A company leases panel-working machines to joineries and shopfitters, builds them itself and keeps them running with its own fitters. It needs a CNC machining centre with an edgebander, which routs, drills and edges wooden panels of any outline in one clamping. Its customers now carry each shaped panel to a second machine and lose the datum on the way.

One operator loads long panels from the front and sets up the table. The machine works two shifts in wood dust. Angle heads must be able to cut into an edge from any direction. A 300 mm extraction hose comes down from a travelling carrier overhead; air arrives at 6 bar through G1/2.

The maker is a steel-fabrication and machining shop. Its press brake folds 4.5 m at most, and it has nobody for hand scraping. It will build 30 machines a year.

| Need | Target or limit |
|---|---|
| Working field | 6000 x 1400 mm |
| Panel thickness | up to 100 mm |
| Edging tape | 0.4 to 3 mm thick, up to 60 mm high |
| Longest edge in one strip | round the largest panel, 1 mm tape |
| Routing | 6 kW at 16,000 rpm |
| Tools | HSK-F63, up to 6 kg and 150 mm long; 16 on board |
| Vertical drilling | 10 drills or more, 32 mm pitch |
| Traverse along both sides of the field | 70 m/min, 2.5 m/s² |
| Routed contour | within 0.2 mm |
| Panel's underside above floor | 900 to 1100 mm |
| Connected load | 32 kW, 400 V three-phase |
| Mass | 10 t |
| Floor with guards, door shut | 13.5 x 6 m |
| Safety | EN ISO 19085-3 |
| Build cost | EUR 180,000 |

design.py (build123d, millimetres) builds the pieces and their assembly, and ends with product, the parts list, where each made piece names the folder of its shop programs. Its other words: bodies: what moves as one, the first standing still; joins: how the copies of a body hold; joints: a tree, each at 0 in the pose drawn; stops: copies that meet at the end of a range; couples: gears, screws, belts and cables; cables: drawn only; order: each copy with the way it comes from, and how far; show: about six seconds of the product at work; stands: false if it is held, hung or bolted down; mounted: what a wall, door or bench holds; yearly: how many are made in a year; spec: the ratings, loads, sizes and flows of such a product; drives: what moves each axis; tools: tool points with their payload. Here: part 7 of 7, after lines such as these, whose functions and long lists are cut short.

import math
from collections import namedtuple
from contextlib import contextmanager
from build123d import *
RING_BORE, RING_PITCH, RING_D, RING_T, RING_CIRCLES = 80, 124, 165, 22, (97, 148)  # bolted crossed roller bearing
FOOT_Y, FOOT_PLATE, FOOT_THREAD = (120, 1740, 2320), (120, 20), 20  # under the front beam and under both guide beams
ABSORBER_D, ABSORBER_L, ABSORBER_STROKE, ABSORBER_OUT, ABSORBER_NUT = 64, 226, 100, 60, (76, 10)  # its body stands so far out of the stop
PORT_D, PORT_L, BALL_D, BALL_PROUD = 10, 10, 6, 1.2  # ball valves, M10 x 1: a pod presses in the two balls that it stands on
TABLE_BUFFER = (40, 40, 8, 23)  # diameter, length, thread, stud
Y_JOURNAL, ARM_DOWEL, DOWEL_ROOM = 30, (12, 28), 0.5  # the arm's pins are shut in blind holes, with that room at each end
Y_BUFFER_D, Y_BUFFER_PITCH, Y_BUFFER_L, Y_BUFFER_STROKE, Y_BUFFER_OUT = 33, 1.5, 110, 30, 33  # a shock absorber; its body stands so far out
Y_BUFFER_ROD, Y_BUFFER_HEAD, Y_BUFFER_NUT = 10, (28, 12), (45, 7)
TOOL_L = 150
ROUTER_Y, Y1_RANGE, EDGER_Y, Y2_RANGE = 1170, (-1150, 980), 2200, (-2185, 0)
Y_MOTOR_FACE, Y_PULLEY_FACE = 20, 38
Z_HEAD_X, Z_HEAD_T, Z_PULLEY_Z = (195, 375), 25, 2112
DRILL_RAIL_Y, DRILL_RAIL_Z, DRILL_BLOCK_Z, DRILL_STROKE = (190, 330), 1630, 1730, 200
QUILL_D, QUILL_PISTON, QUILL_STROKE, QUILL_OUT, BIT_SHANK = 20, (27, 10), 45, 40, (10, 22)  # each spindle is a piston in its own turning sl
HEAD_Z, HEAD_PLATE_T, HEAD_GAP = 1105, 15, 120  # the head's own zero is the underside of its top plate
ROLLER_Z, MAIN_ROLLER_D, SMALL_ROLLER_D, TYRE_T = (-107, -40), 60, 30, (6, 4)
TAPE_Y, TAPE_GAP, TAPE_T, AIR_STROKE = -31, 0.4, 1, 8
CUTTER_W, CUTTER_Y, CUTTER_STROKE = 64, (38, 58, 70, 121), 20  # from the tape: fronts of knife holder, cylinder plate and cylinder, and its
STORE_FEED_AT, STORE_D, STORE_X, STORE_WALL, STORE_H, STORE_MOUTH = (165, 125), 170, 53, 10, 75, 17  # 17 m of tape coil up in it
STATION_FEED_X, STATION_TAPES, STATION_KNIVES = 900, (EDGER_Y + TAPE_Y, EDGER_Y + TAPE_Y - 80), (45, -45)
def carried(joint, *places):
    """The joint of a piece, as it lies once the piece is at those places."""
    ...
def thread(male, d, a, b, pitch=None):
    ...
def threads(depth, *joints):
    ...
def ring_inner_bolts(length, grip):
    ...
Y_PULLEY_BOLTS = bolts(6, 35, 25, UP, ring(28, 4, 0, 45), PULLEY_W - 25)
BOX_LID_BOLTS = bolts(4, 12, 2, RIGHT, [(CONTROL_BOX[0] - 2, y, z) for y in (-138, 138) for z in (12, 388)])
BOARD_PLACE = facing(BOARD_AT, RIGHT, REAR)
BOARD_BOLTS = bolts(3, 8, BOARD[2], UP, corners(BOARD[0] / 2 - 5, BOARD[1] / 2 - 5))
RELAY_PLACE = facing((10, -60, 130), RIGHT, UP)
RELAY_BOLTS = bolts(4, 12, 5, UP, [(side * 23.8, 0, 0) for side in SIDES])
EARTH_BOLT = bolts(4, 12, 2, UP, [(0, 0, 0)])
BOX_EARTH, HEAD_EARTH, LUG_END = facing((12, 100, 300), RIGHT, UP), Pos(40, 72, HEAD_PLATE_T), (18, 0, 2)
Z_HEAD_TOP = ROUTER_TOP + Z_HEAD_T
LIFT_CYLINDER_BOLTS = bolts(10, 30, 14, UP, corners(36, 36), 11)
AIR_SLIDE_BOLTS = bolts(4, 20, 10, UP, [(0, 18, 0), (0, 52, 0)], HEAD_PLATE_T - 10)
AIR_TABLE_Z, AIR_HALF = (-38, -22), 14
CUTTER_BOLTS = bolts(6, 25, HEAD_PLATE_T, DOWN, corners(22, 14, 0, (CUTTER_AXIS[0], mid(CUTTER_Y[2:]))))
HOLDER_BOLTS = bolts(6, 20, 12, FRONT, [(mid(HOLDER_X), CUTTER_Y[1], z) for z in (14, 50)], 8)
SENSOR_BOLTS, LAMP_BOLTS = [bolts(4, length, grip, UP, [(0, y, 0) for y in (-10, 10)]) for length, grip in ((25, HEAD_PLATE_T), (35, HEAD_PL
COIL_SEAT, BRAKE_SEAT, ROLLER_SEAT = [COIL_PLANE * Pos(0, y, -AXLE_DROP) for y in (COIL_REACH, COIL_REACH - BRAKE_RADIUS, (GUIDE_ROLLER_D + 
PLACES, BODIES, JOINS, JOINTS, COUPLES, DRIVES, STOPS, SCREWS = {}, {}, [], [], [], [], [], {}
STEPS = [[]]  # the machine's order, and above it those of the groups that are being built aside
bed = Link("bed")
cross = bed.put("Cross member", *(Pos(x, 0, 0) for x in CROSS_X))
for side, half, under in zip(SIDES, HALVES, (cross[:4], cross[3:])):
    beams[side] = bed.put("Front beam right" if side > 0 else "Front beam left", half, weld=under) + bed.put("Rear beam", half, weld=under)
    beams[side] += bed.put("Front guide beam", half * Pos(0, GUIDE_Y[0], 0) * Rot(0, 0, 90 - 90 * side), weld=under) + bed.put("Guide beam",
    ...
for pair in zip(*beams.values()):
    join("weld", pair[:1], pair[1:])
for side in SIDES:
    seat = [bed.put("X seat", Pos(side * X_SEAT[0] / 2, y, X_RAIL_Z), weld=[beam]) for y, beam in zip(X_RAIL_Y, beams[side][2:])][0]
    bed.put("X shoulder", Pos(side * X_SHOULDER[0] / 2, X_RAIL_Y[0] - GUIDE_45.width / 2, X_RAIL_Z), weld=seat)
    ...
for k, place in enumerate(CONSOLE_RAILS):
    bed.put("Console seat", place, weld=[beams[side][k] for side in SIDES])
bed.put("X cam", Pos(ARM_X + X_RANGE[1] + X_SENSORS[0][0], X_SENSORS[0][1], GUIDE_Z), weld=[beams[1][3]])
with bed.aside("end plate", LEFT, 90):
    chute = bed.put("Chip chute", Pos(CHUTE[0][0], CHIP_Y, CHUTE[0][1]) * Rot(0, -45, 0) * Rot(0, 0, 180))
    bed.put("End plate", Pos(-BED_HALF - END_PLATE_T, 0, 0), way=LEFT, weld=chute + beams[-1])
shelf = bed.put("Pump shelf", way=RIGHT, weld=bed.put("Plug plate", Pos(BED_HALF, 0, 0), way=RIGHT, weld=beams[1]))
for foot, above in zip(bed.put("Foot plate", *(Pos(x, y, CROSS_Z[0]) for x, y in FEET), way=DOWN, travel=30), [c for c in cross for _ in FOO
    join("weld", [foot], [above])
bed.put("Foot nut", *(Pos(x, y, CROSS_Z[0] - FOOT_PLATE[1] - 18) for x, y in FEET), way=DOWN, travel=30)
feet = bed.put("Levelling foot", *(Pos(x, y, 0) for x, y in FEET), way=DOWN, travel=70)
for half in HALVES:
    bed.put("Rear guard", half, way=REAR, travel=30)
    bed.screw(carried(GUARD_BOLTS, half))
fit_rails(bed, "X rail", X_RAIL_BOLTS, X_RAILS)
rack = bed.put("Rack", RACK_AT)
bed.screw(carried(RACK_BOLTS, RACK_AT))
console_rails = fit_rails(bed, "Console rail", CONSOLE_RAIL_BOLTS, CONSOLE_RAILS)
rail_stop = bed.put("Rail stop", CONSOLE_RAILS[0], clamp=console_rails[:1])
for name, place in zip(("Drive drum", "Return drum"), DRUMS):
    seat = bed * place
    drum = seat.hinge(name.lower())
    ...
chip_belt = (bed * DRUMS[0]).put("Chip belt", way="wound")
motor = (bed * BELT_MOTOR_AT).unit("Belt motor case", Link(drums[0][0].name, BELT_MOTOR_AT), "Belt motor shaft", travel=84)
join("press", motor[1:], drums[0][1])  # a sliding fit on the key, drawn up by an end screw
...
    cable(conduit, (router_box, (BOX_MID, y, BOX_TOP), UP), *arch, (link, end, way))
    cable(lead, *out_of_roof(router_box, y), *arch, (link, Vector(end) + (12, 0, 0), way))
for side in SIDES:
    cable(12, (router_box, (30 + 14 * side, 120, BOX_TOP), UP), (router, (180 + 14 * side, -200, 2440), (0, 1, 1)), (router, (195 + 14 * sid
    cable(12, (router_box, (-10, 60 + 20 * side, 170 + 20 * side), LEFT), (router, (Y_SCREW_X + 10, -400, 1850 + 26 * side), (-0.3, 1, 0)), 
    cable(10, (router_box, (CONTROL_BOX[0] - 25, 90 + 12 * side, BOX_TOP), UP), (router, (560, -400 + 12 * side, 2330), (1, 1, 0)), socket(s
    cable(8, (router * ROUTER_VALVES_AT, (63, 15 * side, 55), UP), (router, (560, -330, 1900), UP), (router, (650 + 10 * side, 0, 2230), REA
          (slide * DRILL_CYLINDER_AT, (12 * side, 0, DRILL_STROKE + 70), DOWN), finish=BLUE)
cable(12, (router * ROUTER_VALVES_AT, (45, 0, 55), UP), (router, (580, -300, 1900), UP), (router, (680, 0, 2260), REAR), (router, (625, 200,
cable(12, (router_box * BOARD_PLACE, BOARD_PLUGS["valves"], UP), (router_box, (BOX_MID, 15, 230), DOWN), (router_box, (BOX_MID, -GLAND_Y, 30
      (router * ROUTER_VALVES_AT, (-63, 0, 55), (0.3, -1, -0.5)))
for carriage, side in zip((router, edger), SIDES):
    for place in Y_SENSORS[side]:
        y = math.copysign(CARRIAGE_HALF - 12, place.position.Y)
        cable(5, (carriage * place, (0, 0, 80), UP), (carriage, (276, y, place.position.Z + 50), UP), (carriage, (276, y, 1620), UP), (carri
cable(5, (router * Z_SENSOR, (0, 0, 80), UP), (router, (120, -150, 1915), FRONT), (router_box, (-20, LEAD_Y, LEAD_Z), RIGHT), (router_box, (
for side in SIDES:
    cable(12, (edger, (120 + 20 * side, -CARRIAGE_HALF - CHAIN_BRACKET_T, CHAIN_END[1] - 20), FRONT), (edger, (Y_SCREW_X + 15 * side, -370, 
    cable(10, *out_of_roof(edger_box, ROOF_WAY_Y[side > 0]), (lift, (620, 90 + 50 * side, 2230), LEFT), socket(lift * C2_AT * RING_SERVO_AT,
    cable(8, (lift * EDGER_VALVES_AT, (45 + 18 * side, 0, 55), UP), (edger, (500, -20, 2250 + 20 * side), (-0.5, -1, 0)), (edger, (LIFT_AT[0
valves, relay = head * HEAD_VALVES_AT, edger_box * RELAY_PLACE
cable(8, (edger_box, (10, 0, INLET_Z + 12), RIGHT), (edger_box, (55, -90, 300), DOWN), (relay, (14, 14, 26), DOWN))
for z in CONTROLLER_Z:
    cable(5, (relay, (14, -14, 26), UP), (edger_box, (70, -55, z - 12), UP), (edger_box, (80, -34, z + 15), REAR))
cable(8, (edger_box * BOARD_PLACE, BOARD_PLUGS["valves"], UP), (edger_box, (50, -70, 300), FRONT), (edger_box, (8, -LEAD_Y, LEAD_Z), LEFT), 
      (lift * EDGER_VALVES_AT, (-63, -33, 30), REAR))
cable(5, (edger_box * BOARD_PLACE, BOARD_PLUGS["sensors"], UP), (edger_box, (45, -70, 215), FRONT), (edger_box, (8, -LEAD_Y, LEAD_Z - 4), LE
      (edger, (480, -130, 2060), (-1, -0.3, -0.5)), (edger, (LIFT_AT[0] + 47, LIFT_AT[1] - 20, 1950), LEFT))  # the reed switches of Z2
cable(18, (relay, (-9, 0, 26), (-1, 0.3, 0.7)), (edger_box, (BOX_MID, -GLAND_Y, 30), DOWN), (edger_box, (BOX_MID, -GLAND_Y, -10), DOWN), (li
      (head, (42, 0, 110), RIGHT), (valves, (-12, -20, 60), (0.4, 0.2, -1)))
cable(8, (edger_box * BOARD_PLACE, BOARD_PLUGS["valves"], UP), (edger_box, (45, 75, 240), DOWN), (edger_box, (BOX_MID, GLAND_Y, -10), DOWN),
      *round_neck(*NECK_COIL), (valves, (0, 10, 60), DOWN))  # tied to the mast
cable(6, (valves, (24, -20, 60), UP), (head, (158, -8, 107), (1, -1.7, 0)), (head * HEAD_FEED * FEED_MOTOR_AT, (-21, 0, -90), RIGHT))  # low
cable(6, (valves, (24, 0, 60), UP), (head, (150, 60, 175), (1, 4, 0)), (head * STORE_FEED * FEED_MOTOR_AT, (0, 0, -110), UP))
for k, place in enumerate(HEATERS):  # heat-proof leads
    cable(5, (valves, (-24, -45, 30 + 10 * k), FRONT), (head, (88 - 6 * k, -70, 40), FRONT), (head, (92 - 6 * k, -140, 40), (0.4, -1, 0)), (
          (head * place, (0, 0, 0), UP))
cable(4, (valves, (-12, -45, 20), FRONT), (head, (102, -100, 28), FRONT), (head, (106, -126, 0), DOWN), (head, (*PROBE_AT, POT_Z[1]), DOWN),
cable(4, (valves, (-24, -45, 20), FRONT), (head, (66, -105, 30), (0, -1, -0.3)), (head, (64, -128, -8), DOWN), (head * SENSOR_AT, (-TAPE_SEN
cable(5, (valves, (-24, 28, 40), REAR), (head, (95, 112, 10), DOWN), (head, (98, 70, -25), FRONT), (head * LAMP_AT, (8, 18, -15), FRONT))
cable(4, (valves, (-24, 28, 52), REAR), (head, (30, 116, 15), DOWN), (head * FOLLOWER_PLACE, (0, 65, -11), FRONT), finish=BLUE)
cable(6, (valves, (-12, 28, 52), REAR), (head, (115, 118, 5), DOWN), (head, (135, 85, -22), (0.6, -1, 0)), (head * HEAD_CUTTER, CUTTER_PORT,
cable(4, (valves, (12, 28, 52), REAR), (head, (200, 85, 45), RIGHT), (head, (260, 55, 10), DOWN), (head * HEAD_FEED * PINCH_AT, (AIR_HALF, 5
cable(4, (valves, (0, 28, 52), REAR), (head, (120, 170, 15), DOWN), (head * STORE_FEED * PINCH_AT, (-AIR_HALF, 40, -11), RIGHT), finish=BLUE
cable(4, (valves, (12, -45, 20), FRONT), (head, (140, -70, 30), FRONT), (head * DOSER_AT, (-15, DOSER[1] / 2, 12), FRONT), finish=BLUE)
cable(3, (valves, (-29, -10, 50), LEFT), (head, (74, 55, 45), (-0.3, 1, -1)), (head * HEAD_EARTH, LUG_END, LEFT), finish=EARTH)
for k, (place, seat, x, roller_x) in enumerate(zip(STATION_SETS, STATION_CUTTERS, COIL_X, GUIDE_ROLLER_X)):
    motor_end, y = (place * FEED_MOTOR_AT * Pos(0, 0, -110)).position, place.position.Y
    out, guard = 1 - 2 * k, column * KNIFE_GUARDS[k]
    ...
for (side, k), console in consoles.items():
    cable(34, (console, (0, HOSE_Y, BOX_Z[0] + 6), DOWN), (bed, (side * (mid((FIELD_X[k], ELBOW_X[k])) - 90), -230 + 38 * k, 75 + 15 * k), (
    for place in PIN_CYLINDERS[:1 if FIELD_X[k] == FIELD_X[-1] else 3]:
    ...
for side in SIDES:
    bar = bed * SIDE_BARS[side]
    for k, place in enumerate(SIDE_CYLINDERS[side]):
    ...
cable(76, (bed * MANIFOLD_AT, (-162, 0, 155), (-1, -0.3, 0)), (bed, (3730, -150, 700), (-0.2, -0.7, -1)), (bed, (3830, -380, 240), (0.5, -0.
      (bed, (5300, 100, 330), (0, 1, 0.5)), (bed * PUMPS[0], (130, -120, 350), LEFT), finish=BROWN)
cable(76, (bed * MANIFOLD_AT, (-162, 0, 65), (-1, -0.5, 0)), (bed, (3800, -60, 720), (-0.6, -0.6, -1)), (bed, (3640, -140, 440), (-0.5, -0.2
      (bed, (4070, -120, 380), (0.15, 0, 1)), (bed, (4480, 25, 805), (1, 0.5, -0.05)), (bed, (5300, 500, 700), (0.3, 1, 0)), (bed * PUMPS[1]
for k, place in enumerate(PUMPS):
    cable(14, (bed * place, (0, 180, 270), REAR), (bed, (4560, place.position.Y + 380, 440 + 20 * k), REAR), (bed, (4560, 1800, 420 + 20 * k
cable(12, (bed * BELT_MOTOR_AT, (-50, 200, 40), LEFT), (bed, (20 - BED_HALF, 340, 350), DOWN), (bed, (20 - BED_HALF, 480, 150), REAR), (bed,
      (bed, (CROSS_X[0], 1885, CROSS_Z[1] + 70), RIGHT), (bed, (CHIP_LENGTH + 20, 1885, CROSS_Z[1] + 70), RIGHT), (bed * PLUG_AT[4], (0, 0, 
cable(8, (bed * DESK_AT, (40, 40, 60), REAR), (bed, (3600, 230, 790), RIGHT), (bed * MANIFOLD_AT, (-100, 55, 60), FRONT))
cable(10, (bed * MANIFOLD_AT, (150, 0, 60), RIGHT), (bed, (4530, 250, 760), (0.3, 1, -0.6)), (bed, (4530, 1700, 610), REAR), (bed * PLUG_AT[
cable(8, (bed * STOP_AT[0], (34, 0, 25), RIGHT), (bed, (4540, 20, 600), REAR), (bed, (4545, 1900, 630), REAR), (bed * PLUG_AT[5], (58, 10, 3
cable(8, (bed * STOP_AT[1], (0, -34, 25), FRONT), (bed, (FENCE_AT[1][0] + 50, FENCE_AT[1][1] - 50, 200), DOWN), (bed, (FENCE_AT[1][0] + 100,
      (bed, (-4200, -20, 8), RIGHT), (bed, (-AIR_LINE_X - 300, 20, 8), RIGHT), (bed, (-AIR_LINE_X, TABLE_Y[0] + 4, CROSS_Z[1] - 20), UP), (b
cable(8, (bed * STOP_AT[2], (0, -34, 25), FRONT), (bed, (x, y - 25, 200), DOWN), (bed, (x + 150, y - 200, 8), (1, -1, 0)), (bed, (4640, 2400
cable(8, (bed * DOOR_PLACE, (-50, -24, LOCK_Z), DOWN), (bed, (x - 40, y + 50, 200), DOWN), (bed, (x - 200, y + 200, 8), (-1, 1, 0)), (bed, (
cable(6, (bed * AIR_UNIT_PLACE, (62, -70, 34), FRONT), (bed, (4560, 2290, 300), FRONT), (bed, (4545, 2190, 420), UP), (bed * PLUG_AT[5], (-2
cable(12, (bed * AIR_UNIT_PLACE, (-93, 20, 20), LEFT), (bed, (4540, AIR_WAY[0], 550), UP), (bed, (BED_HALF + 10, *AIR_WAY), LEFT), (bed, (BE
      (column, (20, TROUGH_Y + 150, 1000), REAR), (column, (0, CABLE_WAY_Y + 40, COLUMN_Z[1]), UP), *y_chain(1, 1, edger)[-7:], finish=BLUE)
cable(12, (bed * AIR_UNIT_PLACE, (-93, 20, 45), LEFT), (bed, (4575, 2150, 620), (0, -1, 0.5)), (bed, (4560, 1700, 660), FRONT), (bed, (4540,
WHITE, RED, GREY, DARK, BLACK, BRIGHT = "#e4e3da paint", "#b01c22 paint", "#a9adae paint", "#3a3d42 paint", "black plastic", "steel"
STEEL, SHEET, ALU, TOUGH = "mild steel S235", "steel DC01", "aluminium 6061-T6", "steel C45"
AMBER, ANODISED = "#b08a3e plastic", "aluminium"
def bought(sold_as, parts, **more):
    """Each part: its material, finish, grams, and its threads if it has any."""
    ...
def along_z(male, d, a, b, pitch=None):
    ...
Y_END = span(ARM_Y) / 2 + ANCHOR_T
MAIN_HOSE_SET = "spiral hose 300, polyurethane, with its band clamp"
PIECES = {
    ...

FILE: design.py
    **bought("bolted crossed roller bearing 80 x 165 x 22, static 50.9 kN", {"Ring bearing outer": ("bearing steel", BRIGHT, 1479), "Ring bearing inner": ("bearing steel", BRIGHT, 1121, threads(RING_T, ring_inner_bolts(0, 0)))}),
    **bought("axial angular contact ball bearing ZKLF 2575, double row, flange mounted", {"Thrust bearing outer": ("bearing steel", BRIGHT, 560), "Thrust bearing inner": ("bearing steel", BRIGHT, 160)}),
    **bought("flange bearing unit UCFL205", {"Flange bearing": ("cast iron", DARK, 520), "Flange bearing ring": ("bearing steel", BRIGHT, 120)}),
    **bought("ball screw 40 x 40 with driven nut unit, 39 kN", {
        "Y screw": ("bearing steel", BRIGHT, 24600, along_z(True, Y_JOURNAL, Y_END - 2, Y_END + 14, 1.5) + along_z(True, Y_JOURNAL, 2 - Y_END, -Y_END - 14, 1.5)),
        "Nut housing": ("steel", DARK, 2800), "Driven nut": ("bearing steel", BRIGHT, 1900, threads(14, carried(Y_PULLEY_BOLTS, Pos(0, 0, Y_PULLEY_FACE))))}),
    **bought("ball screw 32 x 10 with flange nut, 47.1 kN", {"Z screw": ("bearing steel", BRIGHT, 4400, along_z(True, 25, Z_HEAD_TOP + 26, Z_PULLEY_Z, 1.5)), "Z nut": ("bearing steel", BRIGHT, 900)}),
    **bought("lock nut KM6 M30x1.5", {"Y lock nut": ("steel", BRIGHT, 45, along_z(False, Y_JOURNAL, 0, 7, 1.5))}),
    **bought("precision lock nut M25x1.5", {"Z lock nut": ("steel", BRIGHT, 75, along_z(False, 25, 0, 16, 1.5))}),
    **bought("rack module 3, 29 x 29, hardened and ground", {"Rack": ("steel", BRIGHT, 45600)}),
    **bought("timing pulley HTD 5M 40 teeth for belt 25, with taper clamp bush 19 and keyway", {"Servo pulley": ("steel", BRIGHT, 660)}),
    **bought("timing pulley HTD 5M 40 teeth for belt 25, with taper clamp bush 20 and keyway", {"Screw pulley": ("steel", BRIGHT, 650)}),
    **bought("timing pulley HTD 5M 60 teeth for belt 25, flange mounted", {"Large pulley": ("steel", BRIGHT, 1300)}),
    **bought("timing belt HTD 700-5M-25", {"Y belt": ("rubber", "black rubber", 70)}),
    **bought("timing belt HTD 500-5M-25", {"Z belt": ("rubber", "black rubber", 50)}),
    **bought("sprocket 05B-1 12 teeth, bore 16, with a cross hole 3", {"Sprocket": ("steel", BRIGHT, 25)}),
    **bought("roller chain 05B-1, 32 links", {"Roller chain": ("steel", "blackened steel", 46)}),
    **bought("conveyor belt 500 wide, coated fabric, closed with hinge lacing", {"Chip belt": ("rubber", "#35503c rubber", 30000)}),
    **bought("conveyor drum 80 x 520, shaft 25 with key", {"Drive drum": ("steel", BRIGHT, 6200)}),
    **bought("conveyor drum 80 x 520, shaft 25", {"Return drum": ("steel", BRIGHT, 5800)}),
    **bought("stop cylinder 25 x 100 for air, rod 16, side mounted, 6 bar, with reed switches", {"Pin cylinder": ("aluminium", ANODISED, 500), "Pin rod": ("steel", BRIGHT, 220, along_z(False, 6, 0, -12))}),
    **bought("air cylinder 50 x 200, foot mounted, 6 bar, with rod brake and reed switches", {"Drill cylinder": ("aluminium", ANODISED, 2400), "Drill cylinder rod": ("steel", BRIGHT, 720, along_z(True, 12, 0, -18))}),
    **bought("air cylinder ISO 15552 80 x 200, 6 bar, with rod brake and reed switches", {"Lift cylinder": ("aluminium", ANODISED, 3600, threads(18, LIFT_CYLINDER_BOLTS)), "Lift cylinder rod": ("steel", BRIGHT, 1600, along_z(True, 20, 0, -40, 1.5))}),
    **bought("guided air cylinder 16 x 8, 6 bar, with reed switch", {"Air slide": ("aluminium", ANODISED, 100, threads(12, AIR_SLIDE_BOLTS)), "Air slide table": ("steel", BRIGHT, 110, along_z(False, 6, *AIR_TABLE_Z))}),
    **bought("compact guided air cylinder 50 x 20, 6 bar, with reed switch", {
        "Cutter cylinder": ("aluminium", ANODISED, 480, threads(12, CUTTER_BOLTS)), "Cutter rod": ("steel", BRIGHT, 330, threads(10, HOLDER_BOLTS))}),
    **bought("spring plunger M10 with friction pad, 20 N", {"Coil brake": ("steel", "zinc steel", 85, along_z(True, 10, 0, -14))}),
    **bought("shoulder screw ISO 7379 8 x 70, M6", {"Shoulder screw": ("steel", "blackened steel", 34, along_z(True, 6, 0, 11))}),
    **bought("sintered bronze bush 8 x 12 x 12", {"Bush": ("bronze", "bronze", 5)}),
    **bought("circlip DIN 471 15 x 1", {"Circlip": ("spring steel", "blackened steel", 1)}, flexible=True),
    **bought("silicone sleeve 48 x 60 x 67, 60 Shore A", {"Main tyre": ("silicone", "#b5533c rubber", 80)}),
    **bought("silicone sleeve 22 x 30 x 67, 60 Shore A", {"Small tyre": ("silicone", "#b5533c rubber", 26)}),
    **bought("hydraulic shock absorber M33x1.5, stroke 30, 320 J, 900 J in an emergency stop", {"Y buffer": ("steel", "blackened steel", 600, along_z(True, Y_BUFFER_D, Y_BUFFER_OUT, Y_BUFFER_OUT - Y_BUFFER_L, Y_BUFFER_PITCH))}),
    **bought("lock nut M33x1.5", {"Y buffer nut": ("steel", "blackened steel", 40, along_z(False, Y_BUFFER_D, 0, Y_BUFFER_NUT[1], Y_BUFFER_PITCH))}),
    **bought("cable grommet 25 x 21, EPDM", {"Grommet": ("rubber", "black rubber", 3)}),
    **bought("hydraulic shock absorber M64x2, stroke 100, 3400 J", {"Shock absorber": ("steel", "blackened steel", 3700, along_z(True, ABSORBER_D, ABSORBER_OUT, ABSORBER_OUT - ABSORBER_L, 2))}),
    **bought("lock nut M64x2", {"Absorber nut": ("steel", "blackened steel", 100, along_z(False, ABSORBER_D, 0, ABSORBER_NUT[1], 2))}),
    **bought("rubber buffer 40 x 40, M8", {"Table buffer": ("rubber", "black rubber", 75, along_z(True, 8, 0, -TABLE_BUFFER[3]))}),
    **bought("levelling foot 120, rigid stem M20 x 114, 35 kN, with two holes for M12 floor anchors", {"Levelling foot": ("steel", "zinc steel", 2300, along_z(True, FOOT_THREAD, 40, 150))}),
    **bought("clamp-on end stop for size 25 guides", {"Rail stop": ("steel", "blackened steel", 300)}),
    **bought("vacuum pod 125 x 75 x 100 for two circuits, with base seals and guide lips", {"Pod": ("plastic", "#cf5a5c plastic", 800)}),
    **bought("vacuum ball valve insert M10x1, sprung shut", {name: ("brass", "brass", 4, along_z(True, PORT_D, 0, -PORT_L, 1)) for name in ("Ball valve", "Pressed ball valve")}),
    **bought("brass closure cap 11, flush, set with sealant", {"Roof plug": ("brass", "brass", 2)}),
    **bought("valve block 24 V 6 W for clamps, pins and two vacuum circuits, with release button", {"Console valve": ("aluminium", ANODISED, 700)}),
    **bought("dry-running vacuum pump 100 m3/h, 400 V 3 kW, with filter", {"Vacuum pump": ("cast iron", GREY, 85000)}),
    **bought("vacuum manifold with four valves 24 V 10 W and four vacuum switches", {"Vacuum manifold": ("aluminium", DARK, 7000)}),
    **bought("desk enclosure 150 x 130", {"Key panel": ("aluminium", WHITE, 1400)}),
    **bought("self-adhesive keypad 24 V, five keys", {"Keypad": ("plastic", "#5b83c4 plastic", 20)}),
    **bought("emergency stop station, 2 NC contacts, 24 V", {"Stop button": ("plastic", RED, 180)}),
    **bought("heavy-duty plug socket, size 24 B, with a frame for six modules, 500 V, keyed", {"Cabinet plug": ("aluminium", GREY, 450)}),
    **bought("air service unit G1/2, 6 bar: lockable tap, filter, regulator, and two-channel safety exhaust valve 24 V 4 W with soft start", {"Air service unit": ("aluminium", ANODISED, 2400)}),
    **bought("blanking plug 50", {"Wall cap": ("plastic", "#e4e3da plastic", 25)}),
    **bought("weld-on flag hinge 16 x 80, with stop at 90 degrees", {"Hinge pin half": (STEEL, RED, 85), "Hinge socket half": (STEEL, WHITE, 65)}),
    **bought("safety switch with guard locking, 24 V 6 W, 2 NC contacts, 2500 N, with escape release", {"Door lock": ("plastic", BLACK, 450)}),
    **bought("weld-on actuator for safety switch", {"Lock tongue": (STEEL, "zinc steel", 30)}),
    **bought("conduit elbow M20x1.5", {"Hose elbow": ("plastic", BLACK, 50, along_z(True, 20, 0, -14, 1.5))}),
    **bought("elbow cable gland M12x1.5", {"Cable elbow": ("plastic", BLACK, 15, along_z(True, 12, 0, -14, 1.5))}),
    **bought("inductive proximity switch M18x1, 24 V, flush, range 5 on all metals", {"Proximity switch": ("brass", "nickel", 70, along_z(True, 18, 0, 68, 1))}),
    **bought("optical tape sensor 24 V 1 W, glass fibre, to 200 C", {"Tape sensor": ("aluminium", "#2f62b5 paint", 130, threads(12, SENSOR_BOLTS))}),
    **bought("mica insulating pad 30 x 36 x 10, to 500 C", {"Lamp pad": ("mica", "#b9ad94 paint", 22)}),
    **bought("level probe M8 for hot melt, 24 V 1 W, to 250 C", {"Level probe": ("stainless steel", "stainless steel", 25, along_z(True, 8, 0, -8))}),
    **bought("granule dosing valve DN25, air operated, 6 bar, with stainless spout", {"Dosing valve": ("stainless steel", "stainless steel", 420)}),
    **bought("clamp collar 75 x 110 x 19, slit", {"Clamp collar": ("aluminium", ANODISED, 260)}),
    **bought("infrared heater 230 V 500 W with thermostat and thermal fuse", {"Heating lamp": ("stainless steel", "stainless steel", 260, threads(12, LAMP_BOLTS))}),
    **bought("cartridge heater 10 x 80, 230 V 500 W, with thermocouple and thermal fuse", {"Pot heater": ("stainless steel", "stainless steel", 40)}),
    **bought("temperature controller 72 x 72, 24 V, with its panel clamp", {"Temperature controller": ("plastic", BLACK, 220)}),
    **bought("solid state relay, two poles, 230 V 10 A", {"Heater relay": ("plastic", BLACK, 90)}),
    **bought("valve terminal, 8 valves 24 V 1 W", {"Valve terminal": ("aluminium", ANODISED, 1100)}),
    **bought("valve terminal, 8 valves 24 V 1 W, with RS-485 node, 8 inputs and two 6 A motor sockets", {"Station terminal": ("aluminium", ANODISED, 1300)}),
    **bought("valve block, 5 valves 24 V 1 W, with the head's terminal strip", {"Valve block": ("aluminium", ANODISED, 420)}),
    **bought("ring cable lug M4 with toothed lock washer, for the earth wire", {"Earth lug": ("brass", "nickel", 2)}),
    **bought("cable grommet 60 x 24, EPDM", {"Box gland": ("rubber", "black rubber", 35)}),
    **bought("steel enclosure 300 x 400 x 130", {
        "Control box": ("steel", GREY, 4300, threads(9, carried(BOARD_BOLTS, BOARD_PLACE), carried(RELAY_BOLTS, RELAY_PLACE)) + threads(14, BOX_LID_BOLTS) + threads(11, carried(EARTH_BOLT, BOX_EARTH))),
        "Box lid": ("steel", GREY, 1800), "Heater box lid": ("steel", GREY, 1700)}),
    **bought("tool holder HSK-F63 with collet and cutter", {"Tool": ("steel", BRIGHT, 1500)}),
    **bought("tool fork for HSK-F63, with two locating pegs", {"Tool fork": ("acetal", BLACK, 50)}),
    **bought("dowel drill 8 x 70, shank 10, right hand", {"Drill bit": ("steel", "blackened steel", 28)}),
    **bought("dowel drill 8 x 70, shank 10, left hand", {"Left drill bit": ("steel", "#d9772b paint", 28)}),
    **bought("coil of edging tape 23 x 1", {"Tape coil": ("plastic", "#c9a56b plastic", 4500)}, prop=True),
    **bought("strip curtain, soft PVC 2 mm", {"Curtain": ("rubber", "#d8d8d2 plastic", 260)}),
    **bought("flanged reducer 150 to 120, 530 long, galvanised sheet", {"Nozzle tall": ("steel", RED, 2100)}),
    **bought("flanged reducer 150 to 120, 260 long, galvanised sheet", {"Nozzle short": ("steel", RED, 1100)}),
    **bought("Y branch 160 to 2 x 120, galvanised sheet", {"Y piece": ("steel", RED, 1800)}),
    **bought("segment bend 300, 90 degrees, welding ends", {"Pipe elbow": (STEEL, RED, 9500)}),
    **bought("spiral hose 120, polyurethane, 350 long, with a band clamp at each end", {"Hose of tall nozzle": ("rubber", AMBER, 450)}, flexible=True),
    **bought("spiral hose 120, polyurethane, 600 long, with a band clamp at each end", {"Hose of short nozzle": ("rubber", AMBER, 700)}, flexible=True),
    **bought("spiral hose 160, polyurethane, with a band clamp at each end", {"Trunk hose": ("rubber", AMBER, 700)}, flexible=True),
    **bought(MAIN_HOSE_SET, {"Main hose": ("rubber", AMBER, 6300)}, flexible=True),
    **bought(MAIN_HOSE_SET, {"Band clamp": ("steel", "zinc steel", 250)}),
    **bought("ribbed plug for tube 60 x 60", {"Post cap": ("plastic", BLACK, 25)}),
    **{name: piece for size, names in {"1410 x 630": ("Low mesh", 1900), "1410 x 1550": ("Mesh 1500", 4500), "890 x 1550": ("Mesh 980", 2900), "870 x 1550": ("Door mesh", 2850), "1870 x 1550": ("Mesh 1960", 5900)}.items()
       for name, piece in bought(f"welded wire mesh {size}, wire 4", {names[0]: (STEEL, WHITE, names[1])}).items()},
    **bought("safety mat 1100 x 1390, 24 V, two channels", {"Safety mat": ("rubber", "#2b2d31 rubber", 26000)}),
}
PIECES["Axle"]["threads"] = along_z(True, 10, 3, 14)
PIECES["Head plate"]["threads"] = along_z(False, 10, 0, HEAD_PLATE_T)
for name, places in (("Coil arm", (COIL_SEAT, BRAKE_SEAT)), ("Roller arm", (ROLLER_SEAT,))):
    PIECES[name]["threads"] = [thread(False, 10, place.position, (place * Pos(0, 0, -17)).position) for place in places]
PIECES["Tape turn"]["flexible"] = True
DOCK = STATION_TAPES[0] - EDGER_Y - STORE_FEED_AT[1]  # Y2, with the store in line with the first lane

product = {
    "name": "CNC machining centre with edgebander, travelling cantilever",
    "yearly": 30,
    "pieces": PIECES,
    "bodies": BODIES,
    "joins": JOINS,
    "joints": JOINTS,
    "stops": STOPS,
    "couples": COUPLES,
    "drives": DRIVES,
    "tools": [{"on": cutter[0], "at": spindle.point(0, 0, -TOOL_L), "payload_kg": 6}, {"on": pressure_roller[0], "at": head.point(0, 0, ROLLER_Z[0]), "payload_kg": 1}],  # the second is the tape that the head carries

    # Supply, from the control cabinet through the six keyed plugs at the bed's end (the cabinet, with its CNC, drives and two safety relays, stands apart):
    #   400 V 3 ph, main switch and 63 A fuses -> servo drives, spindle and drill inverters, motor contactors; PE to bed, column, carriages, both boxes and the edging head, and in its cable to each motor
    #   24 V DC, 40 A power supply -> sensors, door lock and the manifold's vacuum valves; through two safety contactors, as safe 24 V -> valve boards, valve terminals, feed motors
    #   through a second pair of safety contactors, which the mats don't open: 24 V -> console valves, side pins, exhaust valve; 230 V, 10 A breaker -> heater relay
    #   air 6 bar, dry -> service unit with its exhaust valve -> energy chains and table
    # Each plug holds six modules: 3 poles of 40 A, 6 of 16 A, 12 of 10 A, or 8 screened poles for an encoder or the bus.
    # Plug 1, by the first energy chain to the routing unit's box:
    #   spindle 7.5 kW: inverter of 18 A, 27 A peak; 4 x 6 mm2 with encoder, tool clamp switches and air, in the 70 conduit (one 40 A module)
    #   Y1 and Z1 servos 2.5 kW: drives of 6 A, 18 A peak; 4 x 2.5 mm2 (two 40 A modules); Z1 brake 24 V 0.8 A from its drive's brake output, in the power cable
    #   boring head 1.5 kW: inverter of 4 A, 8 A peak; 4 x 1.5 mm2 with encoder, in the 48 conduit; C1 servo 0.4 kW: drive of 1.5 A, 4.5 A peak; 4 x 1 mm2, brake 24 V 0.4 A (one 16 A module)
    #   both brakes, the tool clamp switches and safe 24 V (one 10 A module)
    #   valve board 1: outputs for the valve terminal (tool clamp, drill lift and its rod brake); inputs for both Y1 switches, the Z1 switch and the cylinder's two reed switches
    # Plug 4, by the same chain: the encoders of spindle, boring head, Y1, Z1 and C1, and the RS-485 bus to valve board 1 and the boring head's valve island (six screened modules)
    # Plug 2, by the X chain to the column:
    #   X servo 5 kW: drive of 12 A, 36 A peak; 4 x 6 mm2 with the brake pair, 24 V 1 A, and an encoder cable; the home switch and the overrun switch go to that drive's inputs
    #   tool disc servo 0.4 kW: as C1, in one hybrid cable (one 40 A, one 16 A, one 10 A and two screened modules, and one for the bus)
    #   station terminal, on safe 24 V and the bus: both pinch slides and both knives; inputs for their reed switches and both tape sensors;
    #   both feed motors, 2.5 A and 5 A peak, count the tape's length from its sensor with their own drives and encoders
    # Plug 3, by the second energy chain to the edging unit's box (one 40 A, one 16 A, one 10 A and three screened modules):
    #   Y2 servo as Y1; C2 servo as C1; C1, C2 and the tool disc have absolute encoders and need no home switch
    #   glue sump 2 x 500 W and lamp 500 W, 6.5 A: heater relay, switched by the two temperature controllers, each heater behind its thermal fuse
    #   valve board 2: outputs for the valve terminal (Z2 and its rod brake, which closes without air) and the head's valve block (follower, knife, both pinches, dosing);
    #   inputs for both Y2 switches, Z2 up and down, the knife's and the follower's reed switches, the tape sensor and the level probe
    #   the head's and the store's feed motors, on safe 24 V and the bus; the head's main lead, a torsion cable, runs through its neck, and the valves' lead is a spiral round it
    # Plug 5: both vacuum pumps 3 kW, each by a contactor with overload relay of 7 A, 4 x 1.5 mm2; the chip belt motor 0.37 kW, likewise with 1.2 A (two 16 A modules);
    #   the manifold's valves and switches, the keypad, and through the manifold the console valves and the side pins (four 10 A modules)
    # Plug 6: the three stop buttons and the door lock to the stop relay, the mats to the mat relay, two channels each; the lock's solenoid and the exhaust valve (three 10 A modules)
    # A mat opens the mat relay: the drives brake, lose their torque (STO) and drop their brakes; the chip belt stops, safe 24 V goes off, and the rod brakes hold Z2 and the boring head.
    # The table keeps its air and 24 V, and the glue its heat: the operator stands on the mats to slide the consoles and to load. The relay is reset at the cabinet, with the mats free.
    # A stop button or the door opens both relays: the table's valves and the heaters go off too, and the exhaust valve empties the air lines; the vacuum stays on. The door unlocks once the spindle stands.
    "cables": CABLES,
    "order": STEPS[0],
    "show": [
        {"move": {"Y2": DOCK, "tape 1 pinch slide": AIR_STROKE, "store pinch slide": AIR_STROKE}, "seconds": 0.3},
        {"move": {"tape 1 feed": 720, "store feed": -720, "guide roller 1": 195, "coil 1": 45}, "seconds": 0.4},
        {"move": {"tape 1 knife": CUTTER_STROKE, "Y1": -300}, "seconds": 0.2},
        {"move": {"Z2": 200, "X": 1900, "Y1": -900, "spindle": 720, "drive drum": 90, "tape 1 knife": 0}, "seconds": 1.1},
        {"move": {"Z1": -235, "C1": 90, "spindle": 1440}, "seconds": 0.4},
        {"move": {"X": 2500, "Y1": -400, "C1": 180, "spindle": 3600, "drive drum": 270}, "seconds": 0.8, "steady": True},
        {"move": {"Z1": -125, "drill lift": -DRILL_STROKE, "drill 1 advance": -QUILL_STROKE, "drill 5 advance": -QUILL_STROKE, "drill motor": 720}, "seconds": 0.5},
        {"move": {"Z1": 0, "drill lift": 0, "drill 1 advance": 0, "drill 5 advance": 0, "Y2": -1500, "X": 1000, "tool disc": 120}, "seconds": 1},
        {"move": {"Z2": 0, "C2": 90, "head pinch slide": AIR_STROKE, "following slide": AIR_STROKE}, "seconds": 0.5},
        {"move": {"X": -2400, "Y2": -1900, "C2": 215, "store feed": 720, "head feed": 1440, "main roller": 720}, "seconds": 1.5, "steady": True},
        {"move": {"knife": CUTTER_STROKE}, "seconds": 0.2},
    ],
    "stands": False,
    "mounted": feet + bases + mats,  # the bed's feet and the fence are anchored and the mats' trim screwed down; the anchors belong to the floor and aren't drawn
    "spec": {"grams": 8000000, "volts": 400, "watts": 32000, "hot": {"Pot heater-1": 210, "Pot heater-2": 210, "Heating lamp-1": 250, "Control box-2": 45}},  # the mass includes the cabinet, which isn't drawn
}
